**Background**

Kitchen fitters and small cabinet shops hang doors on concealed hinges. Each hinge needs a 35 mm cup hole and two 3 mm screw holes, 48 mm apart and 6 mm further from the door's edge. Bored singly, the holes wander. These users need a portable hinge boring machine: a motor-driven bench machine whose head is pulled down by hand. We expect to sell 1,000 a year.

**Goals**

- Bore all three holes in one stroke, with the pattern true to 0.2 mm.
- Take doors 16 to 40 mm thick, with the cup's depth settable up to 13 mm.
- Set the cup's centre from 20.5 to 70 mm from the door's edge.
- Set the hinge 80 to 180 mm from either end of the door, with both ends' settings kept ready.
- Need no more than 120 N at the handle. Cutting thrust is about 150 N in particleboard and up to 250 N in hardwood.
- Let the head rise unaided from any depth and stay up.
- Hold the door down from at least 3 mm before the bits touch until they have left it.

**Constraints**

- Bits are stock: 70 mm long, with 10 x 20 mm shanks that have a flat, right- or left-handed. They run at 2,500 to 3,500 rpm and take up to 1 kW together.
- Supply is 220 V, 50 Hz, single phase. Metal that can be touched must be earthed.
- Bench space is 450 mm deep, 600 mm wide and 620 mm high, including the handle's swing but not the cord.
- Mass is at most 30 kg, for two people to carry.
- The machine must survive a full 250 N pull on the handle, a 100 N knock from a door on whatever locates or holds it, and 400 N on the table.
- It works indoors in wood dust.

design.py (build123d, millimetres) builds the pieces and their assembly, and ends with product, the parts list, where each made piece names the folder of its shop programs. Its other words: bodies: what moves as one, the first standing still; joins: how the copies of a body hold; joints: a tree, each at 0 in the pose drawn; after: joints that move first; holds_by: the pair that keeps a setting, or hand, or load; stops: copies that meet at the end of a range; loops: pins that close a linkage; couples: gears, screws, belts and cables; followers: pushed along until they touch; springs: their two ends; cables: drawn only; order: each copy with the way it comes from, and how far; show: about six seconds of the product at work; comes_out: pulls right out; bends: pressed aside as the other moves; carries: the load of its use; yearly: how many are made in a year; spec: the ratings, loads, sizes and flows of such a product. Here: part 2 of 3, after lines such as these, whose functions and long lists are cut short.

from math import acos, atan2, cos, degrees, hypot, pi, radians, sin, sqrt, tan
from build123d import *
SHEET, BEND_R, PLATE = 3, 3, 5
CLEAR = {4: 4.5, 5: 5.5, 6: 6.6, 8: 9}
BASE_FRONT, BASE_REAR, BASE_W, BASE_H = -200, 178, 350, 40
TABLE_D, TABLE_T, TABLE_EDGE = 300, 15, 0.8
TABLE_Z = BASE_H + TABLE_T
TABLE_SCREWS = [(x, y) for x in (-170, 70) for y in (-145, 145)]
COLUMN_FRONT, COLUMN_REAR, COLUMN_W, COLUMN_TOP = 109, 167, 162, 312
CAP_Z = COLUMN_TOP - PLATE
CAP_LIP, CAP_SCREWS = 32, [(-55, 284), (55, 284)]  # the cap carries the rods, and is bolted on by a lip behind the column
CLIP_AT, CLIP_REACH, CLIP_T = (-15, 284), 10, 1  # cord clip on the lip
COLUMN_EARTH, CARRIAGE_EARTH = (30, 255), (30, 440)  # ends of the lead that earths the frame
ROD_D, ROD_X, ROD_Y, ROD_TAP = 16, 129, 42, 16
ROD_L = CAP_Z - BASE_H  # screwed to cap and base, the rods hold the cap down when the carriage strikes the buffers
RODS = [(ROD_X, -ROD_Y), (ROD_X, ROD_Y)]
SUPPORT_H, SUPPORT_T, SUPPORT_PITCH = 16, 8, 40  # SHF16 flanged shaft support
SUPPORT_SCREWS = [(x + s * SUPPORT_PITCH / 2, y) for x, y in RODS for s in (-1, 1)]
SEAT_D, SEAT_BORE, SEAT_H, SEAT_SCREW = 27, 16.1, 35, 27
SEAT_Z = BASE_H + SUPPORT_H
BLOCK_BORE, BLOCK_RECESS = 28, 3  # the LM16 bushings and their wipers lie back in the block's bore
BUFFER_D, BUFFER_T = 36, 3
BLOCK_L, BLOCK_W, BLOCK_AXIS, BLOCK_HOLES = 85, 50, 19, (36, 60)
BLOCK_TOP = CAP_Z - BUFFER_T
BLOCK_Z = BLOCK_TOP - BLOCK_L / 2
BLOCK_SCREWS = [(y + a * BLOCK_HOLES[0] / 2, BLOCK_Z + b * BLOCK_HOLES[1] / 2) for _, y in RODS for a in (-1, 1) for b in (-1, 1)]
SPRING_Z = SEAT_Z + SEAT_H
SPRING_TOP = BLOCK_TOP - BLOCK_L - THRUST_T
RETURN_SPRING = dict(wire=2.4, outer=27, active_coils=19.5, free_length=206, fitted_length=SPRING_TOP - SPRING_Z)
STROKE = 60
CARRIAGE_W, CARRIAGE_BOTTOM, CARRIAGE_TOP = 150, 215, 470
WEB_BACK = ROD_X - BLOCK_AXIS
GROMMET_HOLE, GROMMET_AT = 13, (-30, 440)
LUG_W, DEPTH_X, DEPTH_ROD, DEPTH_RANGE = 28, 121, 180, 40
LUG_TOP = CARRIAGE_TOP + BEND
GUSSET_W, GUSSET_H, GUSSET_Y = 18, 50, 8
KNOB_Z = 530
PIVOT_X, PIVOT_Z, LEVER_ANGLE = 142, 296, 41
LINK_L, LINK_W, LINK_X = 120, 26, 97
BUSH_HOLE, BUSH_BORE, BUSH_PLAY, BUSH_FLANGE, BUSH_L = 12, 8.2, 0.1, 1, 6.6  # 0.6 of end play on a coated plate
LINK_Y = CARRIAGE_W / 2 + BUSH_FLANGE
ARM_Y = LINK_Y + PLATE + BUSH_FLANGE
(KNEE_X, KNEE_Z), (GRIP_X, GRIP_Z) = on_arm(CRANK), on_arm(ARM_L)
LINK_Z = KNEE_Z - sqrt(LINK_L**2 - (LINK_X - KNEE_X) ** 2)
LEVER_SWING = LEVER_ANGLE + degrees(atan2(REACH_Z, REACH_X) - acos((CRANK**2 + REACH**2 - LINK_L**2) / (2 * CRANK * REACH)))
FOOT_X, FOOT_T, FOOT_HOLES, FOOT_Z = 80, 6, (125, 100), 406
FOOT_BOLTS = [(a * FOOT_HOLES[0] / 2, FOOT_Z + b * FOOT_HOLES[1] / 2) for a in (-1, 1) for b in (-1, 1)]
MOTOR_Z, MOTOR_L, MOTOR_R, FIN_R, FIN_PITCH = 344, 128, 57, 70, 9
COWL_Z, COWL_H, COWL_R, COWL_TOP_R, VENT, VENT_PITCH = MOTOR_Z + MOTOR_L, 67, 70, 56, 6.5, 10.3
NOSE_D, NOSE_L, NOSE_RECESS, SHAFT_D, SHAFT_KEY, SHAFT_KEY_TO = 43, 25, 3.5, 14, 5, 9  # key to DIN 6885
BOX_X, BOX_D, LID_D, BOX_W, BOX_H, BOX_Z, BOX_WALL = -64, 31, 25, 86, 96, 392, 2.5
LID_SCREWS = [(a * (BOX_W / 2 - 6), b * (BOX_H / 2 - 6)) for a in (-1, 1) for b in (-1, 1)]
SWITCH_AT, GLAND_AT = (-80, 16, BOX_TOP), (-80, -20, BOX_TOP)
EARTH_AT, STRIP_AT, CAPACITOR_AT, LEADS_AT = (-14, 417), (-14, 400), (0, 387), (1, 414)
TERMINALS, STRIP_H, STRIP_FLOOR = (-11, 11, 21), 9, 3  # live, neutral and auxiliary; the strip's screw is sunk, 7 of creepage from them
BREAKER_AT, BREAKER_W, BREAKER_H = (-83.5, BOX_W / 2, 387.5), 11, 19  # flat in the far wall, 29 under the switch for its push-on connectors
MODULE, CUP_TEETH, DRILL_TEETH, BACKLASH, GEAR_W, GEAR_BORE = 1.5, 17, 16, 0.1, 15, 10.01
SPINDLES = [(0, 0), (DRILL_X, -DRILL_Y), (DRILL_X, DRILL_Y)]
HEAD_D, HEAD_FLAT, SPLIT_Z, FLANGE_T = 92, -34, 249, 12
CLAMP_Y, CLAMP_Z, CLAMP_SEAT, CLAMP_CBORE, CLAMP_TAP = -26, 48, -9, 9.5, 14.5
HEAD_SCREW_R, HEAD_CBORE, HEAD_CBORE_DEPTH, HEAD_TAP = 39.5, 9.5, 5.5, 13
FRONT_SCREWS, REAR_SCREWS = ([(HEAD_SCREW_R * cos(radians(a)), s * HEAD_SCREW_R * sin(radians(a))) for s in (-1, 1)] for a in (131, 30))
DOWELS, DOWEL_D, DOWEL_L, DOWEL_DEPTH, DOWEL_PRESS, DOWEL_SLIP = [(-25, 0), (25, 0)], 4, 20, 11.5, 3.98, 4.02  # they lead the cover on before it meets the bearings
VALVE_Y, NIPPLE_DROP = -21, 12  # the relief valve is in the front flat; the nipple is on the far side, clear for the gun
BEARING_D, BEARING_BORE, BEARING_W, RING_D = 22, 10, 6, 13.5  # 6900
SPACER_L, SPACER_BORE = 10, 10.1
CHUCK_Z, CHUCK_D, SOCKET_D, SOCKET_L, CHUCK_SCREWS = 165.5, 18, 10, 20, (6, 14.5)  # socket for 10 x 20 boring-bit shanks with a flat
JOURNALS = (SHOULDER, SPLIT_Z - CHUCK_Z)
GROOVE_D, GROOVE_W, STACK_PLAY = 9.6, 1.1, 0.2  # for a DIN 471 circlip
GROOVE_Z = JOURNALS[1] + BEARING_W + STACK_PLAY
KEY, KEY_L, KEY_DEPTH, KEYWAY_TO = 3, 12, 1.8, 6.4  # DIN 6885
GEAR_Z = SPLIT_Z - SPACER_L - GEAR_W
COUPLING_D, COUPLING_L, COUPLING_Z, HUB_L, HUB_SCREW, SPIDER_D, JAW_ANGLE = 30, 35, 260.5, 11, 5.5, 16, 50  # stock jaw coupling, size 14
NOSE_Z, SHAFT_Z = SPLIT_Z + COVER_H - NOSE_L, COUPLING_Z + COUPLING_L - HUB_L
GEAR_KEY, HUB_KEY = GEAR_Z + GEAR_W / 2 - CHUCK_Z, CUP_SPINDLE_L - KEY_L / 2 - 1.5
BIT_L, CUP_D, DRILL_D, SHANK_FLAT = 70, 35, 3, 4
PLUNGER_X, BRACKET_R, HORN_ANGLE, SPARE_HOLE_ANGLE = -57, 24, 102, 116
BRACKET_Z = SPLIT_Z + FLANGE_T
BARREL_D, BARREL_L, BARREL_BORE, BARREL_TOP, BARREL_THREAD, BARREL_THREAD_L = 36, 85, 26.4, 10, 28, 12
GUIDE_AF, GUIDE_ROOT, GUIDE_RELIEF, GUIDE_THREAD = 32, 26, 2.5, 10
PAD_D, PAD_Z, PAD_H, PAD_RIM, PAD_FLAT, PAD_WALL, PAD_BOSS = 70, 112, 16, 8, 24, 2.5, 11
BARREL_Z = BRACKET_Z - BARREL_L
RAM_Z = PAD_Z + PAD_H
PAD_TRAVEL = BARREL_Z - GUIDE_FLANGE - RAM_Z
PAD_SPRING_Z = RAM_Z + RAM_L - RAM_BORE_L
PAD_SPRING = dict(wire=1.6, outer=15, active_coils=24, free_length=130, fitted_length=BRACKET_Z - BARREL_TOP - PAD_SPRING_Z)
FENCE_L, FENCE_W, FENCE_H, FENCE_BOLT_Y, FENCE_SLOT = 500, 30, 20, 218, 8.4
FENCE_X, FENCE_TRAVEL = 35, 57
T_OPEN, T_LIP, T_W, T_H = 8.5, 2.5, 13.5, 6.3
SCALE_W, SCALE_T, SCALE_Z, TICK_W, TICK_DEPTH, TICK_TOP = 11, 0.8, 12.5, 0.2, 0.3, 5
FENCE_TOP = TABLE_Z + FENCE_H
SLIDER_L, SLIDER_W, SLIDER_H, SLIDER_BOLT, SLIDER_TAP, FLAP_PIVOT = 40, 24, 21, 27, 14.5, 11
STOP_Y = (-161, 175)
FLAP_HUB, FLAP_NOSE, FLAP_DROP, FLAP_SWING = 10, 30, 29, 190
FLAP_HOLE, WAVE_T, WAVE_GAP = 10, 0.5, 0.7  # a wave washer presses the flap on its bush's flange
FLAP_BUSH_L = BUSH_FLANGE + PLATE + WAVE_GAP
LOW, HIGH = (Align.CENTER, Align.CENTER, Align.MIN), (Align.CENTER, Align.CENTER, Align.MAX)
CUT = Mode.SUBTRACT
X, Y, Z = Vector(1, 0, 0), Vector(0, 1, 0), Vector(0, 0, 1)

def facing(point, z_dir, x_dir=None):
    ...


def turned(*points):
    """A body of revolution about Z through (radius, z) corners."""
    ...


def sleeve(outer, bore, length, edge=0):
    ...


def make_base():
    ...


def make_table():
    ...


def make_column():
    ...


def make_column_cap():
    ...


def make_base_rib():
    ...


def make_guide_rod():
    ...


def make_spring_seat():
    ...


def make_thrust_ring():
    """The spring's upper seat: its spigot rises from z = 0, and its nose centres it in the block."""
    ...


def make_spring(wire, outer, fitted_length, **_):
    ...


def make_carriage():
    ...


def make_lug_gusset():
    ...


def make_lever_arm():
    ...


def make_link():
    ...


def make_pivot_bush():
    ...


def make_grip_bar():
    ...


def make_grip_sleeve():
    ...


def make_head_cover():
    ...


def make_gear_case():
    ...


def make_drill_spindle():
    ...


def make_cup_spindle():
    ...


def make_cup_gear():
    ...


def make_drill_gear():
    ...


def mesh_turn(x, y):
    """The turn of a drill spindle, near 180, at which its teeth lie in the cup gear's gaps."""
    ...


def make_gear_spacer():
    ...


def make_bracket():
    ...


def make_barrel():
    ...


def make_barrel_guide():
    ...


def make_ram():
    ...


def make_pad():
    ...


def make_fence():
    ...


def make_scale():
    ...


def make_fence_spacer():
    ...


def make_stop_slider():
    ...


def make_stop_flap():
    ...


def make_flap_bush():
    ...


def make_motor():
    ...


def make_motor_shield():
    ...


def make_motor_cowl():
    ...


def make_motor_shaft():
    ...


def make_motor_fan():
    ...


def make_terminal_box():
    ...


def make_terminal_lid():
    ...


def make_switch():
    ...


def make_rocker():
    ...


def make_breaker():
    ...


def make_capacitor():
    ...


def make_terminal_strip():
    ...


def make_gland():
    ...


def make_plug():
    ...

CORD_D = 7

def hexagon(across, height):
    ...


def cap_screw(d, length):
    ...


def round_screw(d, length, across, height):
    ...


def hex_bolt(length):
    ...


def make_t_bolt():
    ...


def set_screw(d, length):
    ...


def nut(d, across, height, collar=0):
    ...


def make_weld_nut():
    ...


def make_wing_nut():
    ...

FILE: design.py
def make_star_knob(across, hub, height, through):
    with BuildPart() as p:
        with BuildSketch(Plane.XY.offset(height)) as s:
            Circle(across / 2)
            with PolarLocations(0.56 * across, 7):
                Circle(0.15 * across, mode=CUT)
            fillet(s.vertices(), 0.06 * across)
        extrude(amount=-11)
        chamfer(p.edges().group_by(Axis.Z)[-1], 0.8)
        Cylinder(hub / 2, height - 11, align=LOW)
        Cylinder(8 / 2, height - 6, align=LOW, mode=CUT)
        if through:
            with Locations((0, 0, height)):
                Hole(6.5, 6)
    return p.part

def make_rod_support():
    with BuildPart() as p:
        with BuildSketch():
            Polygon((-21, -5), (0, -15.5), (21, -5), (21, 5), (0, 15.5), (-21, 5), align=None)
            SlotCenterToCenter(SUPPORT_PITCH, 10.2)
        extrude(amount=SUPPORT_T)
        Cylinder(14, SUPPORT_H, align=LOW)
        with Locations((0, -13)):
            Box(14, 12, SUPPORT_H, align=LOW)
            Box(1.5, 14, SUPPORT_H, align=LOW, mode=CUT)
        Hole(ROD_D / 2)
        with GridLocations(SUPPORT_PITCH, 0, 2, 1):
            Hole(CLEAR[5] / 2)
        with Locations(facing((0, -14, 11.6), -X)):
            Cylinder(4 / 2, 8, align=HIGH, mode=CUT)
            Cylinder(CLEAR[4] / 2, 8, align=LOW, mode=CUT)
        with Locations(facing((-7, -14, 11.6), -X)):
            Cylinder(3.7, 10, align=LOW, mode=CUT)
    return p.part


def make_bearing_block():
    with BuildPart() as p:
        with BuildSketch():
            half = BLOCK_W / 2
            Polygon((-BLOCK_AXIS, -half), (13.5, -half), (13.5, -13), (19.5, -9), (19.5, 9), (13.5, 13), (13.5, half), (-BLOCK_AXIS, half), align=None)
            Circle(ROD_D / 2 + 0.015, mode=CUT)
        extrude(amount=BLOCK_L / 2, both=True)
        with Locations(*[facing((0, 0, side * BLOCK_L / 2), side * Z) for side in (-1, 1)]):
            Hole(BLOCK_BORE / 2, BLOCK_RECESS)
        with BuildSketch(Plane.YZ.offset(-BLOCK_AXIS)):
            with GridLocations(*BLOCK_HOLES, 2, 2):
                Circle(5 / 2)
        extrude(amount=12, mode=CUT)
    return p.part


def make_grommet():
    r = GROMMET_HOLE / 2
    return turned((CORD_D / 2, -2), (r, -2), (r + 1, 0), (r, 0), (r, SHEET), (r + 2, SHEET), (r + 1.5, SHEET + 2), (CORD_D / 2, SHEET + 2))


def make_cord_clip():
    with BuildPart() as p:
        with BuildSketch(Plane.XZ):
            with Locations((-5, 0)):
                Rectangle(CLIP_REACH + 5, 2 * CLIP_T, align=Align.MIN)
            with Locations((CLIP_REACH, CORD_D / 2 + CLIP_T)):
                Circle(CORD_D / 2 + CLIP_T)
                Circle(CORD_D / 2, mode=CUT)
        extrude(amount=5, both=True)
        Hole(CLEAR[4] / 2)
    return p.part


def jaws(count, angle, turn):
    """Sectors of the coupling's section."""
    rise = tan(radians(angle / 2))
    with BuildSketch() as s:
        with PolarLocations(0, count, turn):
            Polygon((6, -6 * rise), (COUPLING_D, -COUPLING_D * rise), (COUPLING_D, COUPLING_D * rise), (6, 6 * rise), align=None)
        Circle(COUPLING_D / 2, mode=Mode.INTERSECT)
    return s.sketch


def make_coupling_hub(bore, key, keyway_to, turn):
    with BuildPart() as p:
        Cylinder(COUPLING_D / 2, HUB_L, align=LOW)
        with BuildSketch(Plane.XY.offset(HUB_L)):
            add(jaws(2, JAW_ANGLE, turn))
            Circle(SPIDER_D / 2, mode=CUT)
        extrude(amount=COUPLING_L - 2 * HUB_L - 1.5)
        Hole(bore / 2)
        Box(keyway_to, key, HUB_L, align=(Align.MIN, Align.CENTER, Align.MIN), mode=CUT)
        with Locations(facing((0, 0, HUB_SCREW), X)):
            Cylinder(4 / 2, COUPLING_D, align=LOW, mode=CUT)
    return p.part


def make_spider():
    with BuildPart() as p:
        with BuildSketch():
            add(jaws(4, 90 - JAW_ANGLE, 45))
            Circle(SPIDER_D / 2)
            Circle(5.5, mode=CUT)
        extrude(amount=COUPLING_L / 2 - HUB_L - 0.25, both=True)
    return p.part


def bearing_ring(outer):
    """The inner ring carries the row of balls, drawn as one band, which runs in the outer ring's groove."""
    with BuildPart() as p:
        add(sleeve(BEARING_D, 14.1, BEARING_W, 0.3) if outer else sleeve(14, BEARING_BORE, BEARING_W))
        with Locations((0, 0, BEARING_W / 2)):
            Torus(8, 1.6 + 0.03 * outer, mode=CUT if outer else Mode.ADD)
    return p.part


def make_circlip():
    with BuildPart() as p:
        add(sleeve(RING_D, GROOVE_D, 1))
        with Locations((5, 0)):
            Box(10, 1.5, 2, mode=CUT)
    return p.part


def make_key():
    with BuildPart() as p:
        with BuildSketch(Plane.YZ):
            SlotOverall(KEY_L, KEY, rotation=90)
        extrude(amount=KEY)
    return p.part


def make_nipple():
    with BuildPart() as p:
        add(hexagon(7, 3))
        add(turned((0, -5.5), (3, -5.5), (3, 0), (2.2, 0), (2.2, 5), (3.2, 6), (3.2, 7), (2, 8.5), (0, 8.5)))
    return p.part


def make_relief_valve():
    with BuildPart() as p:
        add(hexagon(8, 3))
        add(turned((0, -5.5), (3, -5.5), (3, 4.5), (2.5, 5), (0, 5)))
    return p.part


def bit_shank():
    with BuildPart() as p:
        add(turned((0, 0), (SOCKET_D / 2 - 0.6, 0), (SOCKET_D / 2 - 0.01, -0.6), (SOCKET_D / 2 - 0.01, -SOCKET_L), (0, -SOCKET_L)))
        with Locations((SHANK_FLAT + 1, 0)):
            Box(2, SOCKET_D, SOCKET_L - 2, align=HIGH, mode=CUT)
    return p.part


def make_cup_cutter():
    r, edge = CUP_D / 2, 2 - BIT_L
    with BuildPart() as p:
        add(turned((0, edge + 17), (5, edge + 17), (r - 1, edge + 12), (r, edge + 9), (r, edge - 1), (r - 1.5, edge), (0, edge)))
        with BuildSketch(Plane.YZ):
            Polygon((0, edge - 2), (8, edge + 18), (-r - 1, edge + 18), (-r - 1, edge - 2), align=None)
        chip_room = extrude(amount=r + 1, mode=Mode.PRIVATE)
        with PolarLocations(0, 2):
            add(chip_room, mode=CUT)
        add(turned((0, -BIT_L), (1.6, edge), (4, edge + 1), (SOCKET_D / 2, edge + 17), (SOCKET_D / 2, -SOCKET_L), (0, -SOCKET_L)))
        add(bit_shank())
    return p.part


def make_drill():
    r, fluted = DRILL_D / 2, 28
    with BuildSketch(Plane.XY.offset(-BIT_L)) as flutes:
        with PolarLocations(r + 0.1, 2):
            Circle(0.7 * r)
    with BuildPart() as p:
        add(turned((0, -BIT_L), (r, 1.5 - BIT_L), (r, fluted + 8 - BIT_L), (2.6, -SOCKET_L), (0, -SOCKET_L)))
        for face in flutes.sketch.faces():
            add(Solid.extrude_linear_with_rotation(face, (0, 0, 0), (0, 0, fluted), -360), mode=CUT)
        add(bit_shank())
    return p.part


def make_net():
    """A diamond net that grips the barrel; its loose end swells and closes round the ram."""
    r, pitch, around = BARREL_D / 2 - 0.02, 12, 22
    rings = ((r, 70), (r, -6), (r + 3.5, -20), (r - 4, -38))
    with BuildPart() as p:
        for wall, mode in ((0.8, Mode.ADD), (0, CUT)):
            for radius, z in rings:
                with BuildSketch(Plane.XY.offset(z)):
                    RegularPolygon(radius + wall, around, major_radius=False)
            loft(ruled=True, mode=mode)
        with BuildSketch(Plane.YZ.offset(r - 6)):
            Polygon((0, -4.2), (1.6, 0), (0, 4.2), (-1.6, 0), align=None)
        mesh = extrude(amount=12, mode=Mode.PRIVATE)
        with Locations(*[Location((0, 0, 64 - row * pitch / 2), (0, 0, (k + row / 2) * 360 / around)) for row in range(16) for k in range(around)]):
            add(mesh, mode=CUT, clean=False)
    return p.part


SIDES = (-1, 1)
TURNS = [0, mesh_turn(*SPINDLES[1]), mesh_turn(*SPINDLES[2])]
FLAP_Z = FENCE_TOP + FLAP_PIVOT
DEPTH_TOP = COLUMN_TOP + STROKE + DEPTH_ROD
LIMIT_Z = LUG_TOP - SHEET - 6.5  # two nuts, locked together at the works, end the depth screw's way out with the bits 0.5 above the table

if __name__ == "__main__":
    axes = [Location(at, (0, 0, turn)) for at, turn in zip(SPINDLES, TURNS)]
    seats = [Location((*at, SEAT_Z), (0, 0, -125)) for at in RODS]
    plunger, box = Pos(PLUNGER_X, 0), facing((BOX_X, 0, BOX_Z), -X, -Y)
    outward = lambda x, y, z, x_dir=Z: [facing((x, side * y, z), side * Y, x_dir) for side in SIDES]
    in_box = lambda at, rise: facing((BOX_X - rise, *at), -X, -Y)
    arm_dir, link_dir = (KNEE_X - PIVOT_X, 0, KNEE_Z - PIVOT_Z), (KNEE_X - LINK_X, 0, KNEE_Z - LINK_Z)
    flaps = [facing((FENCE_X, y, FLAP_Z), -Y, X) for y in STOP_Y]
    bearings = [axis * Pos(Z=CHUCK_Z + z) for z in JOURNALS for axis in axes]
    earths = [in_box(EARTH_AT, 0), facing((WEB_BACK, *CARRIAGE_EARTH), X), facing((COLUMN_REAR, *COLUMN_EARTH), X)]
    clip = facing((COLUMN_REAR + PLATE, *CLIP_AT), X, -Y)
    m8_nut, m8_washer, weld_nut, wing_nut = nut(8, 13, 6.8), sleeve(16, 8.4, 1.6), make_weld_nut(), make_wing_nut()
    m5_set_screw, m8_lock_nut, m8_thin_nut = set_screw(5, 5), nut(8, 13, 6.8, 2.4), nut(8, 13, 4)
    m8_button, large_washer = round_screw(8, 16, 14, 4.4), sleeve(18, 6.4, 1.6)
    column_nuts = [facing((PIVOT_X, s * (COLUMN_W / 2 - SHEET), PIVOT_Z), -s * Y, X) for s in SIDES] + [facing((COLUMN_REAR - SHEET, *at), -X, Z) for at in CAP_SCREWS]
    carriage_nuts = [facing((DEPTH_X, 0, LUG_TOP - SHEET), -Z, Y)] + [facing((FOOT_X + SHEET, *at), X, Z) for at in FOOT_BOLTS]
    copies = lambda piece, places: [place * piece for place in places]
    assembly = Compound(children=[
        make_base(),  # Base-1

        *copies(make_base_rib(), [facing(((BASE_FRONT + BASE_REAR) / 2, (s * (COLUMN_W - SHEET) + PLATE) / 2, BASE_H - SHEET), -Y, X) for s in SIDES]),  # Base rib
        Pos(Z=BASE_H) * make_table(),  # Table-1
        *copies(round_screw(4.2, 13, 8, 3.4), [facing((*at, BASE_H - SHEET), -Z) for at in TABLE_SCREWS]),  # Table screw
        make_column(),  # Column-1
        make_column_cap(),  # Column cap-1
        *copies(m8_button, [facing((COLUMN_REAR + PLATE, *at), X) for at in CAP_SCREWS]),  # Cap screw
        *copies(weld_nut, column_nuts + carriage_nuts),  # Weld nut
        clip * make_cord_clip(),  # Cord clip-1
        clip * Pos(Z=2 * CLIP_T) * round_screw(4, 6, 8, 3.1),  # Clip screw-1
        *copies(make_rod_support(), [Pos(*at, BASE_H) for at in RODS]),  # Rod support
        *copies(cap_screw(4, 12), [facing((x - 7, y - 14, BASE_H + 11.6), -X) for x, y in RODS]),  # Support clamp screw

        *copies(cap_screw(5, 20), [Pos(*at, BASE_H + SUPPORT_T) for at in SUPPORT_SCREWS]),  # Support screw
        *copies(nut(5, 8, 4.7, 1.5), [facing((*at, BASE_H - SHEET), -Z) for at in SUPPORT_SCREWS]),  # Support nut
        *copies(make_guide_rod(), [Pos(*at, CAP_Z - ROD_L) for at in RODS]),  # Guide rod
        *copies(round_screw(6, 16, 10.5, 3.3), [Pos(*at, COLUMN_TOP) for at in RODS] + [facing((*at, BASE_H - SHEET), -Z) for at in RODS]),  # Rod screw
        *copies(make_spring_seat(), seats),  # Spring seat
        *copies(m5_set_screw, [seat * facing((ROD_D / 2 + 5, 0, SEAT_SCREW), X) for seat in seats]),  # Seat set screw
        *copies(make_spring(**RETURN_SPRING), [Pos(*at, SPRING_Z) for at in RODS]),  # Return spring
        *copies(make_thrust_ring(), [facing((*at, SPRING_TOP), -Z) for at in RODS]),  # Thrust ring
        *copies(sleeve(BUFFER_D, ROD_D + 0.3, BUFFER_T), [Pos(*at, BLOCK_TOP) for at in RODS]),  # Buffer
        *copies(make_bearing_block(), [Pos(*at, BLOCK_Z) for at in RODS]),  # Bearing block
        make_carriage(),  # Carriage-1
        *copies(make_lug_gusset(), [facing((WEB_BACK, y, LUG_TOP - SHEET), -Y, X) for y in (-GUSSET_Y, GUSSET_Y + SHEET)]),  # Lug gusset
        *copies(cap_screw(5, 12), [facing((WEB_BACK - SHEET, *at), -X) for at in BLOCK_SCREWS]),  # Block screw
        facing((WEB_BACK - SHEET, *GROMMET_AT), X) * make_grommet(),  # Grommet-1
        Pos(DEPTH_X, 0, DEPTH_TOP) * Cylinder(8 / 2, DEPTH_ROD, align=HIGH),  # Depth screw-1
        Pos(DEPTH_X, 0, KNOB_Z) * make_star_knob(38, 21, 26, True),  # Depth knob-1
        facing((DEPTH_X, 0, KNOB_Z), -Z) * m8_nut,  # Jam nut-1
        *copies(m8_thin_nut, [facing((DEPTH_X, 0, LIMIT_Z - drop), -Z, X) for drop in (0, 4)]),  # Limit nut
        Location((DEPTH_X, 0, LUG_TOP), (0, 0, -45)) * wing_nut,  # Depth wing nut-1
        *copies(make_lever_arm(), outward(PIVOT_X, ARM_Y, PIVOT_Z, arm_dir)),  # Lever arm
        *copies(make_link(), outward(LINK_X, LINK_Y, LINK_Z, link_dir)),  # Link
        *copies(make_pivot_bush(), outward(PIVOT_X, COLUMN_W / 2, PIVOT_Z) + outward(KNEE_X, LINK_Y + PLATE, KNEE_Z) + outward(LINK_X, CARRIAGE_W / 2, LINK_Z)),  # Pivot bush
        *copies(m8_button, outward(PIVOT_X, COLUMN_W / 2 + BUSH_L, PIVOT_Z)),  # Arm screw
        *copies(m8_button, outward(KNEE_X, LINK_Y + PLATE + BUSH_L, KNEE_Z)),  # Knee screw
        *copies(m8_thin_nut, outward(KNEE_X, LINK_Y - 4, KNEE_Z)),  # Knee nut
        *copies(m8_washer, outward(LINK_X, CARRIAGE_W / 2 + BUSH_L, LINK_Z)),  # Link washer
        *copies(cap_screw(8, 25), outward(LINK_X, CARRIAGE_W / 2 + BUSH_L + 1.6, LINK_Z)),  # Link screw
        *copies(m8_lock_nut, [facing((LINK_X, s * (CARRIAGE_W / 2 - SHEET), LINK_Z), -s * Y, Z) for s in SIDES]),  # Link nut
        facing((GRIP_X, 0, GRIP_Z), Y) * make_grip_bar(),  # Grip bar-1
        facing((GRIP_X, -ARM_Y, GRIP_Z), Y) * make_grip_sleeve(),  # Grip sleeve-1
        *copies(m8_lock_nut, outward(GRIP_X, ARM_Y + PLATE, GRIP_Z)),  # Grip nut
        Pos(Z=MOTOR_Z) * make_motor(),  # Motor-1
        Pos(Z=MOTOR_Z) * make_motor_shield(),  # Motor end shield-1
        Pos(Z=COWL_Z) * make_motor_cowl(),  # Motor cowl-1
        Pos(Z=SHAFT_Z) * make_motor_shaft(),  # Motor shaft-1
        Pos(Z=COWL_Z + 26) * make_motor_fan(),  # Motor fan-1
        *copies(hex_bolt(20), [facing((FOOT_X - FOOT_T - 1.6, *at), -X, Z) for at in FOOT_BOLTS]),  # Motor bolt
        *copies(m8_washer, [facing((FOOT_X - FOOT_T, *at), -X) for at in FOOT_BOLTS]),  # Motor washer
        box * make_terminal_box(),  # Terminal box-1
        box * Pos(Z=BOX_D) * make_terminal_lid(),  # Terminal lid-1
        *copies(round_screw(3.5, 16, 7, 2.6), [box * Pos(*at, BOX_D + 5) for at in LID_SCREWS]),  # Lid screw
        Pos(SWITCH_AT) * make_switch(),  # Switch-1
        Pos(SWITCH_AT) * make_rocker(),  # Switch rocker-1
        facing(BREAKER_AT, Y, Z) * make_breaker(),  # Overload breaker-1
        Pos(GLAND_AT) * make_gland(),  # Cable gland-1
        facing(Vector(GLAND_AT) - Z * BOX_WALL, -Z, Y) * nut(16, 20, 5),  # Gland nut-1
        in_box(CAPACITOR_AT, BOX_WALL) * make_capacitor(),  # Capacitor-1
        in_box(CAPACITOR_AT, BOX_WALL + 3) * round_screw(4, 12, 8, 3.1),  # Capacitor screw-1
        in_box(STRIP_AT, BOX_WALL) * make_terminal_strip(),  # Terminal strip-1
        in_box(STRIP_AT, BOX_WALL + STRIP_FLOOR) * round_screw(4, 12, 8, 3.1),  # Strip screw-1
        *copies(sleeve(9, 4.3, 0.8), earths),  # Earth tag
        *copies(sleeve(8, 4.3, 0.5), [at * Pos(Z=0.8) for at in earths]),  # Earth washer
        *copies(round_screw(4, 8, 8, 3.1), [at * Pos(Z=1.3) for at in earths]),  # Earth screw
        Location((265, 215, 0), (0, 0, 50)) * make_plug(),  # Plug-1
        Pos(Z=COUPLING_Z) * make_coupling_hub(BEARING_BORE, KEY, KEYWAY_TO, 0),  # Spindle hub-1
        Pos(Z=COUPLING_Z + COUPLING_L / 2) * make_spider(),  # Spider-1
        facing((0, 0, COUPLING_Z + COUPLING_L), -Z, X) * make_coupling_hub(SHAFT_D + 0.02, SHAFT_KEY, SHAFT_KEY_TO + 0.3, 90),  # Motor hub-1
        *copies(set_screw(4, 6), [facing((x + 6, 0, z), X) for x, z in ((BEARING_BORE / 2 - KEY_DEPTH + KEY, COUPLING_Z + HUB_SCREW), (SHAFT_KEY_TO, SHAFT_Z + HUB_L - HUB_SCREW))]),  # Hub set screw
        Pos(Z=SPLIT_Z) * make_head_cover(),  # Head cover-1
        facing((CLAMP_SEAT, CLAMP_Y, SPLIT_Z + CLAMP_Z), -X) * cap_screw(5, 20),  # Collar screw-1
        Pos(Z=SPLIT_Z) * make_gear_case(),  # Gear case-1
        *copies(Cylinder(DOWEL_D / 2, DOWEL_L, align=LOW), [Pos(*at, SPLIT_Z - DOWEL_L / 2) for at in DOWELS]),  # Dowel
        *copies(cap_screw(5, 16), [Pos(*at, BRACKET_Z - HEAD_CBORE_DEPTH) for at in REAR_SCREWS]),  # Case screw
        *copies(cap_screw(5, 25), [Pos(*at, BRACKET_Z + PLATE) for at in FRONT_SCREWS]),  # Bracket screw
        facing((0, HEAD_D / 2, SPLIT_Z - NIPPLE_DROP), Y) * make_nipple(),  # Grease nipple-1
        facing((HEAD_FLAT, VALVE_Y, SPLIT_Z - NIPPLE_DROP), -X) * make_relief_valve(),  # Relief valve-1
        axes[0] * Pos(Z=CHUCK_Z) * make_cup_spindle(),  # Cup spindle-1
        *copies(make_drill_spindle(), [axis * Pos(Z=CHUCK_Z) for axis in axes[1:]]),  # Drill spindle
        axes[0] * Pos(Z=GEAR_Z) * make_cup_gear(),  # Cup gear-1
        *copies(make_drill_gear(), [axis * Pos(Z=GEAR_Z) for axis in axes[1:]]),  # Drill gear
        *copies(make_key(), [axis * Pos(BEARING_BORE / 2 - KEY_DEPTH, 0, CHUCK_Z + z) for axis, z in zip(axes + axes[:1], 3 * [GEAR_KEY] + [HUB_KEY])]),  # Key
        *copies(make_gear_spacer(), [axis * Pos(Z=z) for z in (GEAR_Z - SPACER_L, GEAR_Z + GEAR_W) for axis in axes]),  # Gear spacer
        *copies(bearing_ring(False), bearings),  # Bearing inner ring
        *copies(bearing_ring(True), bearings),  # Bearing outer ring
        *copies(make_circlip(), [axis * Pos(Z=CHUCK_Z + GROOVE_Z) for axis in axes]),  # Circlip
        axes[0] * Pos(Z=CHUCK_Z + SOCKET_L) * make_cup_cutter(),  # Cup cutter-1
        *copies(make_drill(), [axis * Pos(Z=CHUCK_Z + SOCKET_L) for axis in axes[1:]]),  # Drill
        *copies(m5_set_screw, [axis * facing((SHANK_FLAT + 5, 0, CHUCK_Z + z), X) for axis in axes for z in CHUCK_SCREWS]),  # Bit set screw
        Pos(Z=BRACKET_Z) * make_bracket(),  # Bracket-1
        plunger * Pos(Z=BARREL_Z) * make_barrel(),  # Barrel-1
        *copies(large_washer, [plunger * Pos(Z=BRACKET_Z + PLATE), plunger * facing((0, 0, RAM_Z - PAD_WALL), -Z)]),  # Large washer
        plunger * Pos(Z=BRACKET_Z + PLATE + 1.6) * cap_screw(6, 16),  # Barrel screw-1
        plunger * Pos(Z=BARREL_Z) * make_barrel_guide(),  # Barrel guide-1
        plunger * Pos(Z=BARREL_Z) * make_net(),  # Net sleeve-1
        plunger * Pos(Z=PAD_SPRING_Z) * make_spring(**PAD_SPRING),  # Pad spring-1
        plunger * Pos(Z=RAM_Z) * make_ram(),  # Ram-1
        plunger * Pos(Z=PAD_Z) * make_pad(),  # Pad-1
        plunger * facing((0, 0, RAM_Z - PAD_WALL - 1.6), -Z) * round_screw(6, 12, 10.5, 3.3),  # Pad screw-1
        facing((FENCE_X, FENCE_L / 2, TABLE_Z + FENCE_H / 2), -Y, X) * make_fence(),  # Fence-1
        facing((FENCE_X - FENCE_W / 2 + SCALE_T + 0.1, 0, TABLE_Z + SCALE_Z), -X, -Y) * make_scale(),  # Scale-1
        *copies(hex_bolt(35), [facing((FENCE_X, s * FENCE_BOLT_Y, TABLE_Z + T_LIP), Z, Y) for s in SIDES]),  # Fence bolt
        *copies(make_fence_spacer(), [Pos(FENCE_X, s * FENCE_BOLT_Y, BASE_H) for s in SIDES]),  # Fence spacer
        *copies(m8_washer, [facing((FENCE_X, s * FENCE_BOLT_Y, BASE_H - SHEET), -Z) for s in SIDES]),  # Fence washer
        *copies(wing_nut, [facing((FENCE_X, s * FENCE_BOLT_Y, BASE_H - SHEET - 1.6), -Z, Y) for s in SIDES]),  # Fence wing nut
        *copies(make_stop_slider(), [facing((FENCE_X, y, FENCE_TOP), -Y, X) for y in STOP_Y]),  # Stop slider
        *copies(make_t_bolt(), [facing((FENCE_X, y + SLIDER_BOLT, FENCE_TOP - T_LIP), -Z, Y) for y in STOP_Y]),  # Stop bolt
        *copies(make_star_knob(32, 17, 19, False), [Pos(FENCE_X, y + SLIDER_BOLT, FENCE_TOP + SLIDER_H) for y in STOP_Y]),  # Stop knob
        *copies(make_flap_bush(), flaps),  # Flap bush
        *copies(make_stop_flap(), [flap * Pos(Z=BUSH_FLANGE) for flap in flaps]),  # Stop flap
        *copies(sleeve(20, 10.5, WAVE_T), [flap * Pos(Z=BUSH_FLANGE + PLATE) for flap in flaps]),  # Wave washer
        *copies(large_washer, [flap * Pos(Z=FLAP_BUSH_L) for flap in flaps]),  # Flap washer
        *copies(cap_screw(6, 20), [flap * Pos(Z=FLAP_BUSH_L + 1.6) for flap in flaps]),  # Flap screw
    ])

STEEL, BLACK, ALU, BRIGHT = "mild steel S235", "black paint", "aluminium 6061-T6", "aluminium"
MOTOR = "single-phase induction motor 220 V 1100 W 2880 rpm, with fan, cowl and terminal box; to order, with a bare 43 h7 x 25 clamping neck and a keyed 14 j6 x 12 shaft end"
BEARING = "ball bearing 6900-2RS C3, sealed, 10 x 22 x 6"
SWITCH = "two-pole rocker switch 250 V 16 A"
FOUR, SIX, STOPS, SPINDLE_NAMES = range(1, 5), range(1, 7), ((1, "near"), (2, "far")), ("Cup spindle-1", "Drill spindle-1", "Drill spindle-2")
CARRIAGE_NUTS = range(5, 10)
SETBACK = 22.5 + FENCE_W / 2 - FENCE_X  # the fence's move that leaves 5 between the cup and the door's edge
STOP_GAP = STOP_Y[1] - STOP_Y[0] - SLIDER_L - FLAP_BUSH_L - 1.6 - 6  # from the near slider to the far flap's screw
DEPTH_TURN = 360 * DEPTH_RANGE / 1.25
M8_NUT = lambda length: [{"male": False, "d": 8, "pitch": 1.25, "from": [0, 0, 0], "to": [0, 0, length]}]
thread = lambda male, d, pitch, start, end: {"male": male, "d": d, "pitch": pitch, "from": [0, 0, start], "to": [0, 0, end]}
tapping = lambda d, pitch, mouth, run: {"male": False, "d": d, "pitch": pitch, "from": mouth, "to": Vector(mouth) + run}
made = lambda name, material, finish, **more: {name: {"folder": name.lower().replace(" ", "_"), "material": material, "finish": finish, **more}}
bought = lambda name, what, finish="zinc steel", **more: {name: {"bought": what, "finish": finish, **more}}
each = lambda name, *numbers: [f"{name}-{n}" for n in numbers or (1, 2)]
one = lambda *names: [f"{name}-1" for name in names]
on_spindle = lambda n: [f"Key-{n}", f"Circlip-{n}"] + each("Gear spacer", n, n + 3) + each("Bearing inner ring", n, n + 3) + each("Bit set screw", 2 * n - 1, 2 * n)
riding = lambda *points: [("carriage", at) for at in points]
lying = lambda *points: [("frame", at) for at in points]
put = lambda names, way, travel: {"put": names, "from": way, "travel": travel}


def wire(d, colour, *points):
    """A cable through (body, point) pairs; it passes each point on the line between its neighbours."""
    spots = [Vector(at) for _, at in points]
    ways = [(spots[min(k + 1, len(spots) - 1)] - spots[max(k - 1, 0)]).normalized() for k in range(len(spots))]
    return {"d": d, "finish": colour, "through": [[body, at, way] for (body, at), way in zip(points, ways)]}


product = {
    "name": "Portable hinge boring machine",
    "yearly": 1000,
    "pieces": {
        **made("Base", STEEL, BLACK), **made("Column", STEEL, BLACK), **made("Column cap", STEEL, BLACK),
        **made("Carriage", STEEL, BLACK),  # its lips are masked bare under the motor's feet, which earth it

        **made("Lever arm", STEEL, BLACK), **made("Link", STEEL, BLACK), **made("Bracket", STEEL, BLACK), **made("Base rib", STEEL, BLACK), **made("Lug gusset", STEEL, BLACK),
        **made("Table", "PVC", "white plastic"),
        **made("Guide rod", "hardened shaft steel", "chrome"),  # cut from shaft that is sold ground, plated and 60 HRC at the skin
        **made("Spring seat", "free-cutting steel 11SMnPb30", "zinc steel"), **made("Thrust ring", "free-cutting steel 11SMnPb30", "zinc steel"),
        **made("Return spring", "spring steel", "steel"), **made("Pad spring", "spring steel", "steel"),
        **made("Pivot bush", "free-cutting steel 11SMnPb30", "zinc steel"), **made("Flap bush", "brass C360", "brass"),  # greased as they go in
        **made("Grip bar", "free-cutting steel 11SMnPb30", "zinc steel"), **made("Grip sleeve", "foam", "#3a3a3c foam"),
        **made("Head cover", ALU, BRIGHT), **made("Gear case", ALU, "#1c1d20 paint"),
        **made("Cup spindle", "alloy steel 42CrMo4", "steel"), **made("Drill spindle", "alloy steel 42CrMo4", "steel"),
        **made("Cup gear", "case-hardening steel 16MnCr5", "steel"), **made("Drill gear", "case-hardening steel 16MnCr5", "steel"),
        **made("Gear spacer", "free-cutting steel 11SMnPb30", "steel"),
        **made("Barrel", ALU, BRIGHT, threads=[thread(False, BARREL_THREAD, 1.5, 0, BARREL_THREAD_L), thread(False, 6, 1, BARREL_L - BARREL_TOP, BARREL_L)]),
        **made("Barrel guide", "brass C360", "brass", threads=[thread(True, BARREL_THREAD, 1.5, GUIDE_RELIEF, GUIDE_THREAD)]),
        **made("Ram", "free-cutting steel 11SMnPb30", "zinc steel"), **made("Pad", "PP", "#c4202c plastic"),

        **made("Fence", "aluminium 6063-T6", BRIGHT), **made("Scale", "aluminium 5052-H32", BRIGHT), **made("Fence spacer", ALU, BRIGHT, threads=M8_NUT(TABLE_T)),
        **made("Stop slider", "aluminium 6063-T6", BRIGHT), **made("Stop flap", "aluminium 5052-H32", BRIGHT),
        **bought("Motor", MOTOR, "aluminium", material="aluminium", grams=6000, threads=[tapping(4, 0.7, (BOX_X, y, z - MOTOR_Z), 12 * X) for y, z in (EARTH_AT, STRIP_AT, CAPACITOR_AT)]),
        **bought("Motor end shield", MOTOR, BLACK, material="aluminium", grams=450),  # its spigot and neck are bare metal, and earth the head cover
        **bought("Motor cowl", MOTOR, "black paint", material="steel", grams=250), **bought("Motor shaft", MOTOR, "steel", material="steel", grams=300),
        **bought("Motor fan", MOTOR, "white plastic", material="PP", grams=35), **bought("Terminal box", MOTOR, "black plastic", material="ABS V0", grams=55),
        **bought("Terminal lid", "lid of the motor's terminal box, supplied with it", "black plastic", material="ABS V0", grams=50),  # part of the motor, listed apart as it comes off for wiring
        **bought("Switch", SWITCH, "black plastic", material="PA6", grams=12), **bought("Switch rocker", SWITCH, "red plastic", material="PC", grams=3),
        **bought("Overload breaker", "snap-in thermal circuit breaker 250 V 8 A, push to reset", "black plastic", material="PA6", grams=10),
        **bought("Capacitor", "motor run capacitor 30 uF 450 V", "black plastic", material="PBT-GF30 V0", grams=95),
        **bought("Terminal strip", "three-way terminal block 450 V 16 A", "white plastic", material="PA6", grams=12),
        **bought("Earth tag", "tinned ring terminal M4", material="copper", grams=0.3),  # the coat is masked under each
        **bought("Earth washer", "serrated lock washer DIN 6798 A M4", material="spring steel", grams=0.2),
        **bought("Cord clip", "nylon P-clip for 7 mm cord", "black plastic", material="PA6", grams=1),
        **bought("Plug", "earthed mains plug 250 V 10 A, moulded on its cord", "black plastic", material="PVC", grams=40),
        **bought("Cable gland", "GLAND M16", "black plastic"),
        **bought("Gland nut", "gland lock nut M16 x 1.5", "black plastic", material="PA6", grams=1, threads=[thread(False, 16, 1.5, 0, 5)]),
        **bought("Grommet", "rubber grommet 7 x 13", "black rubber", material="rubber", grams=1),
        **bought("Buffer", "rubber washer 16 x 36 x 3, 70 Shore A", "black rubber", material="rubber", grams=3),
        **bought("Rod support", "SHF16 flanged shaft support", "aluminium", material="aluminium", grams=30, threads=[tapping(4, 0.7, (0.75, -14, 11.6), 6.25 * X)]),
        **bought("Bearing block", "SC16LUU linear ball bearing block", "aluminium", material="aluminium", grams=380,
                 threads=[tapping(5, 0.8, (-BLOCK_AXIS, y - ROD_Y, z - BLOCK_Z), 12 * X) for y, z in BLOCK_SCREWS[4:]]),
        **bought("Bearing inner ring", BEARING, "steel", material="steel", grams=3), **bought("Bearing outer ring", BEARING, "steel", material="steel", grams=7),
        **bought("Spindle hub", "jaw coupling hub, size 14, bore 10 H7 with keyway", "aluminium", material="aluminium", grams=22, threads=[tapping(4, 0.7, (COUPLING_D / 2, 0, HUB_SCREW), -8.6 * X)]),
        **bought("Motor hub", "jaw coupling hub, size 14, bore 14 H7 with keyway", "aluminium", material="aluminium", grams=20, threads=[tapping(4, 0.7, (COUPLING_D / 2, 0, HUB_SCREW), -5.7 * X)]),
        **bought("Spider", "jaw coupling spider, size 14, 92 Shore A, 7.5 N m", "#e0b020 plastic", material="TPU", grams=4),
        **bought("Circlip", "circlip DIN 471 10 x 1", "blackened steel", material="spring steel", grams=0.4, flexible=True),
        **bought("Key", "parallel key DIN 6885 A 3 x 3 x 12", "steel", material="steel", grams=0.8),
        **bought("Dowel", "ISO2338 4x20", "steel"),
        **bought("Grease nipple", "grease nipple DIN 71412 M6", material="steel", grams=3, threads=[thread(True, 6, 1, 0, -5.5)]),
        **bought("Relief valve", "grease relief valve M6, opens at 0.2 bar", "blackened steel", material="steel", grams=3, threads=[thread(True, 6, 1, 0, -5.5)]),
        **bought("Cup cutter", "carbide hinge cup cutter 35 x 70, right-hand, 10 mm shank", "blackened steel", material="steel", grams=80),
        **bought("Drill", "carbide boring bit 3 x 70, left-hand, 10 mm shank", "red paint", material="steel", grams=15),
        **bought("Net sleeve", "elastic protective net sleeve for 25 to 50 mm", "#0a74d8 plastic", material="LDPE", grams=3, flexible=True),
        **bought("Depth knob", "star knob 38 mm, M8 through", "black plastic", material="PA6", grams=22, threads=M8_NUT(20)),
        **bought("Stop knob", "star knob 32 mm, M8 blind", "black plastic", material="PA6", grams=14, threads=M8_NUT(13)),
        **bought("Depth wing nut", "wing nut M8, light pattern", material="steel", grams=9, threads=M8_NUT(7)),
        **bought("Fence wing nut", "wing nut M8, light pattern", material="steel", grams=9, threads=M8_NUT(7)),
        **bought("Weld nut", "square weld nut DIN 928 M8", BLACK, material="steel", grams=7, threads=M8_NUT(6.5)),
        **bought("Stop bolt", "T-slot bolt DIN 787 M8 x 8 x 32", material="steel", grams=21, threads=[thread(True, 8, 1.25, -8, -32)]),
        **bought("Large washer", "large washer ISO 7093 M6", material="steel", grams=3), **bought("Flap washer", "large washer ISO 7093 M6", material="steel", grams=3),
        **bought("Depth screw", f"ROD M8x{DEPTH_ROD}", "blackened steel"),
        **{name: {"bought": size, "finish": "blackened steel"} for name, size in {
            "Support screw": "ISO4762 M5x20", "Support clamp screw": "ISO4762 M4x12", "Collar screw": "ISO4762 M5x20", "Case screw": "ISO4762 M5x16", "Bracket screw": "ISO4762 M5x25",
            "Seat set screw": "ISO4026 M5x5", "Bit set screw": "ISO4026 M5x5", "Hub set screw": "ISO4026 M4x6", "Rod screw": "ISO7380 M6x16"}.items()},
        **{name: {"bought": size, "finish": "zinc steel"} for name, size in {
            "Table screw": "TAPPING 4.2x13", "Support nut": "ISO7040 M5", "Block screw": "ISO4762 M5x12", "Jam nut": "ISO4032 M8", "Arm screw": "ISO7380 M8x16", "Knee screw": "ISO7380 M8x16",
            "Knee nut": "ISO4035 M8", "Link screw": "ISO4762 M8x25", "Link washer": "ISO7089 M8", "Link nut": "ISO7040 M8", "Grip nut": "ISO7040 M8", "Motor bolt": "ISO4017 M8x20", "Motor washer": "ISO7089 M8",
            "Lid screw": "TAPPING 3.5x16", "Capacitor screw": "ISO7045 M4x12", "Strip screw": "ISO7045 M4x12", "Earth screw": "ISO7045 M4x8", "Barrel screw": "ISO4762 M6x16", "Pad screw": "ISO7380 M6x12",
            "Fence bolt": "ISO4017 M8x35", "Fence washer": "ISO7089 M8", "Wave washer": "DIN137 M10", "Flap screw": "ISO4762 M6x20",
            "Cap screw": "ISO7380 M8x16", "Clip screw": "ISO7045 M4x6", "Limit nut": "ISO4035 M8"}.items()},
    },
    "bodies": {
        "frame": [],
        "carriage": one("Carriage", "Grommet", "Motor", "Motor end shield", "Motor cowl", "Terminal box", "Terminal lid", "Switch", "Overload breaker", "Cable gland", "Gland nut", "Capacitor", "Capacitor screw",
                        "Terminal strip", "Strip screw", "Head cover", "Collar screw", "Gear case", "Grease nipple", "Relief valve", "Bracket", "Barrel", "Large washer", "Barrel screw",
                        "Barrel guide", "Net sleeve", "Pad spring") + each("Weld nut", *CARRIAGE_NUTS) + each("Bearing block") + each("Thrust ring") + each("Block screw", *range(1, 9))
                    + each("Pivot bush", 5, 6) + each("Link washer") + each("Link screw") + each("Link nut") + each("Motor bolt", *FOUR) + each("Motor washer", *FOUR) + each("Lid screw", *FOUR)
                    + each("Earth tag") + each("Earth washer") + each("Earth screw") + each("Dowel") + each("Case screw") + each("Bracket screw") + each("Lug gusset") + each("Bearing outer ring", *SIX),
        "lever": each("Lever arm") + each("Grip nut") + one("Grip bar", "Grip sleeve"),
        "near link": ["Link-1", "Pivot bush-3", "Knee screw-1", "Knee nut-1"], "far link": ["Link-2", "Pivot bush-4", "Knee screw-2", "Knee nut-2"],
        "cup spindle": one("Motor shaft", "Motor fan", "Motor hub", "Spider", "Spindle hub", "Cup spindle", "Cup gear", "Cup cutter") + each("Hub set screw") + ["Key-4"] + on_spindle(1),
        "near drill": one("Drill spindle", "Drill gear", "Drill") + on_spindle(2),
        "far drill": ["Drill spindle-2", "Drill gear-2", "Drill-2"] + on_spindle(3),
        "pad": one("Ram", "Pad", "Pad screw") + ["Large washer-2"], "rocker": one("Switch rocker"),
        "depth screw": one("Depth screw", "Depth knob", "Jam nut") + each("Limit nut"), "depth lock": one("Depth wing nut"),
        "fence": one("Fence", "Scale") + each("Fence bolt") + each("Fence spacer") + each("Fence washer") + each("Fence wing nut"),
        **{f"{side} stop": [f"{name}-{n}" for name in ("Stop slider", "Stop bolt", "Stop knob", "Flap bush", "Wave washer", "Flap washer", "Flap screw")] for n, side in STOPS},
        **{f"{side} flap": [f"Stop flap-{n}"] for n, side in STOPS},
    },
    "joins": [
        ["Column-1", "Base-1", "weld"],  # MIG
        *[[name, "Base-1", "weld"] for name in each("Base rib")], *[[name, "Carriage-1", "weld"] for name in each("Lug gusset")],  # MIG
        *[[name, "Column-1", "weld"] for name in each("Weld nut", *FOUR)], *[[name, "Carriage-1", "weld"] for name in each("Weld nut", *CARRIAGE_NUTS)],  # projection welds
        *[[f"Rod support-{n}", f"Guide rod-{n}", "clamp"] for n in (1, 2)],
        ["Head cover-1", "Motor end shield-1", "clamp"], ["Scale-1", "Fence-1", "glue"],
        ["Grip sleeve-1", "Grip bar-1", "press"], ["Net sleeve-1", "Barrel-1", "press"],  # both are stretched on by hand; the net is drawn stretched
        ["Switch-1", "Terminal box-1", "snap"], ["Overload breaker-1", "Terminal box-1", "snap"], ["Grommet-1", "Carriage-1", "snap"],
        *[[f"Dowel-{n}", "Gear case-1", "press"] for n in (1, 2)],
        *[[f"Bearing inner ring-{n}", SPINDLE_NAMES[(n - 1) % 3], "press"] for n in SIX],  # k5; shoulders and spacers take the thrust
        # Screws in tapped metal go in with medium thread-locker, except those of bits, earth and settings; no join says so
    ],
    "joints": [
        {"name": "lever", "type": "hinge", "on": "frame", "moves": "lever", "at": [PIVOT_X, 0, PIVOT_Z], "axis": -Y, "range": [0, LEVER_SWING]},
        {"name": "plunge", "type": "slide", "on": "frame", "moves": "carriage", "at": [ROD_X, ROD_Y, BLOCK_Z], "axis": -Z, "range": [0, STROKE]},
        *[{"name": f"{side} link", "type": "hinge", "on": "lever", "moves": f"{side} link", "at": [KNEE_X, s * ARM_Y, KNEE_Z], "axis": Y} for s, (_, side) in zip(SIDES, STOPS)],
        *[{"name": name, "type": "hinge", "on": "carriage", "moves": name, "at": [*at, GEAR_Z], "axis": -Z} for name, at in zip(("cup spindle", "near drill", "far drill"), SPINDLES)],
        {"name": "pad", "type": "slide", "on": "carriage", "moves": "pad", "at": [PLUNGER_X, 0, BARREL_Z], "axis": Z, "range": [0, PAD_TRAVEL]},
        {"name": "switch", "type": "hinge", "on": "carriage", "moves": "rocker", "at": SWITCH_AT, "axis": X, "range": [0, 22], "holds_by": one("Switch rocker", "Switch")},
        {"name": "depth", "type": "screw", "on": "carriage", "moves": "depth screw", "at": [DEPTH_X, 0, LUG_TOP], "axis": -Z, "pitch": 1.25, "range": [0, DEPTH_TURN],
         "after": {"depth lock": DEPTH_TURN}, "holds_by": one("Depth wing nut", "Carriage")},
        {"name": "depth lock", "type": "screw", "on": "depth screw", "moves": "depth lock", "at": [DEPTH_X, 0, LUG_TOP], "axis": Z, "pitch": 1.25, "range": [0, DEPTH_TURN]},
        # Wing nuts and knobs are slackened to move fence and stops, but have no joints here
        {"name": "fence", "type": "slide", "on": "frame", "moves": "fence", "at": [FENCE_X, 0, TABLE_Z], "axis": X, "range": [0, FENCE_TRAVEL], "holds_by": one("Fence washer", "Base")},
        *[{"name": f"{side} stop", "type": "slide", "on": "fence", "moves": f"{side} stop", "at": [FENCE_X, y, FENCE_TOP], "axis": Y, "range": travel, "comes_out": True,
           "holds_by": [f"Stop slider-{n}", "Fence-1"]} for (n, side), y, travel in zip(STOPS, STOP_Y, ([-FENCE_L / 2 - STOP_Y[0], STOP_GAP], [-STOP_GAP, FENCE_L / 2 - STOP_Y[1] - SLIDER_L]))],
        *[{"name": f"{side} flap", "type": "hinge", "on": f"{side} stop", "moves": f"{side} flap", "at": [FENCE_X, y, FLAP_Z], "axis": Y, "range": [0, FLAP_SWING],
           "holds_by": [f"Wave washer-{n}", f"Stop flap-{n}"]} for (n, side), y in zip(STOPS, STOP_Y)],
    ],
    "loops": [{"between": [f"{side} link", "carriage"], "at": [LINK_X, s * LINK_Y, LINK_Z], "axis": Y} for s, (_, side) in zip(SIDES, STOPS)],
    "couples": [{"follows": f"{side} drill", "drive": "cup spindle", "ratio": -CUP_TEETH / DRILL_TEETH, "between": [f"Drill gear-{n}", "Cup gear-1"]} for n, side in STOPS],
    "followers": [{"joint": "pad", "between": one("Pad", "Table"), "toward": -1}],
    "stops": [
        {"joint": "lever", "at": 0, "between": one("Bearing block", "Buffer")}, {"joint": "lever", "at": LEVER_SWING, "between": one("Depth screw", "Column cap")},
        {"joint": "plunge", "at": 0, "between": one("Bearing block", "Buffer")}, {"joint": "plunge", "at": STROKE, "between": one("Depth screw", "Column cap")},
        {"joint": "pad", "at": 0, "between": one("Ram", "Barrel guide")}, {"joint": "pad", "at": PAD_TRAVEL, "between": one("Pad", "Barrel guide")},
        {"joint": "depth", "at": 0, "between": ["Limit nut-1", "Weld nut-5"]},
        {"joint": "fence", "at": 0, "between": one("Fence bolt", "Base")}, {"joint": "fence", "at": FENCE_TRAVEL, "between": one("Fence bolt", "Base")},
    ],
    "bends": [one("Net sleeve", "Pad")],
    "springs": [
        *[{"copy": f"Return spring-{n}", "from": ["frame", [*at, SPRING_Z]], "to": ["carriage", [*at, SPRING_TOP]]} for n, at in enumerate(RODS, 1)],
        {"copy": "Pad spring-1", "from": ["pad", [PLUNGER_X, 0, PAD_SPRING_Z]], "to": ["carriage", [PLUNGER_X, 0, BRACKET_Z - BARREL_TOP]]},
    ],
    "cables": [
        # The mains cord: through the gland, round the cowl, through the grommet, through the clip, two tied loops behind the column, and down to the plug.
        wire(CORD_D, "black rubber", *riding((-80, -20, 428), (-80, -20, 445), (-80, -20, 466), (-72, -36, 483), (-53, -54, 490), (-20, -72, 493), (20, -72, 491), (52, -56, 486), (76, -36, 480), (91, -30, 460),
                                             (98, -30, 442), (112, -30, 440), (140, -38, 428)),
             *lying((156, -44, 390), (172, -28, 340), (176.5, -25, 305), (176.5, -25, 284), (176.5, -25, 268), (182, -40, 250), (186, -56, 272), (188, -58, 304), (202, -57, 318), (238, -56, 315),
                    (232, -96, 312), (196, -102, 312), (176, -70, 320), (156, -58, 325), (166, -46, 327), (194, -66, 312), (262, -76, 306), (254, -114, 305), (208, -118, 304), (194, -70, 300),
                    (196, -10, 270), (198, 70, 140), (212, 140, 25), (236, 180, 11), (245, 191, 11))),
        wire(1.5, "black plastic", *lying((184, -52, 306), (186, -68, 300), (186, -80, 314), (184, -68, 328), (184, -50, 326), (184, -48, 314), (184, -52, 307))),  # a plastic tie round the loops, no conductor
        # The lead that earths column and base from the carriage; arms, links and fence have none yet
        wire(3, "#7ab800 plastic", *riding((110.8, 30, 436), (116, 30, 424), (140, 34, 412)), *lying((172, 40, 380), (184, 36, 320), (182, 32, 270), (172, 30, 261), (167.8, 30, 259))),
        # Inside the terminal box: live and neutral to the switch, earth to the motor's frame; tabs take insulated push-on connectors
        wire(2.4, "brown plastic", *riding((-80, -20, 428), (-88, -12, 414), (-91, -2, 398), (-87, 6, 395), (-85.5, 10, 401), (-85.5, 10, 415))),
        wire(2.4, "blue plastic", *riding((-80, -20, 428), (-84, -8, 414), (-82, 2, 399), (-77, 7, 395), (-74.5, 10, 401), (-74.5, 10, 415))),
        wire(2.4, "#7ab800 plastic", *riding((-80, -20, 428), (-76, -23, 420), (-69, -20, 417), (-64.8, -18, 417))),
        # Live on through the breaker to the strip, and neutral straight to it
        wire(2.4, "brown plastic", *riding((-85.5, 22, 415), (-85.5, 22, 401), (-91, 20, 395.5), (-96, 2, 393), (-95, -14, 389), (-88.5, -9, 387.5), (-88.5, 6, 387.5))),
        wire(2.4, "brown plastic", *riding((-78.5, 6, 387.5), (-78.5, -9, 387.5), (-82, -15, 391), (-84, -8, 397), (-78, -3, 400))),
        wire(2.4, "blue plastic", *riding((-74.5, 22, 415), (-74.5, 22, 401), (-80, 17, 395.5), (-93, 14, 402), (-92, -14, 405), (-84, -24, 402), (-78, -25, 400))),
        # The capacitor between live and the auxiliary winding, and the leads of main winding, common and auxiliary
        wire(2.4, "red plastic", *riding((-100.5, 20, 388), (-100.5, 20, 403), (-98, 10, 410), (-86, -1, 405), (-78, -3, 400))),
        wire(2.4, "red plastic", *riding((-100.5, -20, 388), (-100.5, -20, 403), (-96, -28, 409), (-85, -34, 404), (-78, -35, 400))),
        *[wire(2, "white plastic", *riding((-56, 1 + dy, 414 + dz), (-68, 1 + dy, 414 + dz), (-78, y, 409), (-78, y, 401))) for dy, dz, y in ((2, -1, -3), (-1, -2, -25), (-1, 1, -35))],
    ],
    "order": [
        # Frame and carriage are each welded and coated first; springs are squeezed and circlips spread as they go on
        {"put": one("Base")}, put(each("Base rib"), -Z, 45), put(one("Column"), Z, 30), put(["Weld nut-1"], Y, 20), put(["Weld nut-2"], -Y, 20), put(each("Weld nut", 3, 4), -X, 70),
        *[{"group": f"{side} support", "steps": [{"put": [f"Rod support-{n}"]}, put([f"Support clamp screw-{n}"], -X, 30)]} for n, side in STOPS],
        put(["@near support"], Z, 280), put(["@far support"], Z, 280), put(each("Support screw", *FOUR), Z, 280), put(each("Support nut", *FOUR), -Z, 20),
        {"group": "slide", "steps": [
            {"put": one("Carriage")}, put(["Weld nut-5"], -Z, 20), *[{"put": each("Weld nut", n, n + 1), "path": [8 * X, 30 * way, -40 * X]} for n, way in ((6, Y), (8, -Y))],
            put(each("Lug gusset"), X, 30), put(one("Grommet"), X, 20), put(each("Bearing block"), X, 30), put(each("Block screw", *range(1, 9)), -X, 40),
            put(each("Guide rod"), -Z, 280), put(each("Buffer"), Z, 20), put(one("Column cap"), X, 70), put(each("Rod screw"), Z, 25),
            # With the rods hung from the cap, each spring is pushed on with its seat, one at a time, and kept by the seat's set screw.
            put(each("Thrust ring"), -Z, 190), put(each("Return spring"), -Z, 190), put(each("Spring seat"), -Z, 70), put(each("Seat set screw"), [-0.574, -0.819, 0], 15)]},
        {"put": ["@slide"], "path": [45 * Z, -110 * X]}, put(each("Rod screw", 3, 4), -Z, 25), put(each("Cap screw"), X, 25),
        put(one("Table"), Z, 20), put(each("Table screw", *FOUR), -Z, 20),
        {"group": "motor", "steps": [
            {"put": one("Motor", "Motor end shield", "Motor cowl", "Motor shaft", "Motor fan", "Terminal box")},
            put(one("Earth tag"), -X, 40), put(one("Earth washer"), -X, 40), put(one("Earth screw"), -X, 45), put(one("Terminal strip"), -X, 40), put(one("Strip screw"), -X, 45), put(one("Capacitor"), -X, 40),
            put(one("Capacitor screw"), -X, 55), {"put": one("Switch", "Switch rocker"), "path": [27 * Z, -40 * X]}, put(one("Cable gland"), Z, 15), {"put": one("Gland nut"), "path": [[0, 0, -7], [-45, 0, 0]]},
            put(one("Overload breaker"), Y, 45), put(one("Terminal lid"), -X, 30), put(each("Lid screw", *FOUR), -X, 40), put(one("Motor hub"), -Z, 25), put(["Hub set screw-2"], X, 15)]},
        put(["@motor"], -X, 40), put(each("Motor washer", *FOUR), -X, 10), put(each("Motor bolt", *FOUR), -X, 22),
        put(each("Earth tag", 2, 3), X, 20), put(each("Earth washer", 2, 3), X, 20), put(each("Earth screw", 2, 3), X, 20), put(one("Cord clip"), X, 20), put(one("Clip screw"), X, 20),
        *[{"group": name, "steps": [
            {"put": [shaft]}, put([f"Bearing inner ring-{n}", f"Bearing outer ring-{n}"], Z, 75), put([f"Gear spacer-{n}"], Z, 65), put([f"Key-{n}"], [cos(radians(turn)), sin(radians(turn)), 0], 10),
            put([gear], Z, 55), put([f"Gear spacer-{n + 3}"], Z, 40)]}
          for n, name, shaft, gear, turn in zip((1, 2, 3), ("cup", "near", "far"), SPINDLE_NAMES, ("Cup gear-1", "Drill gear-1", "Drill gear-2"), TURNS)],
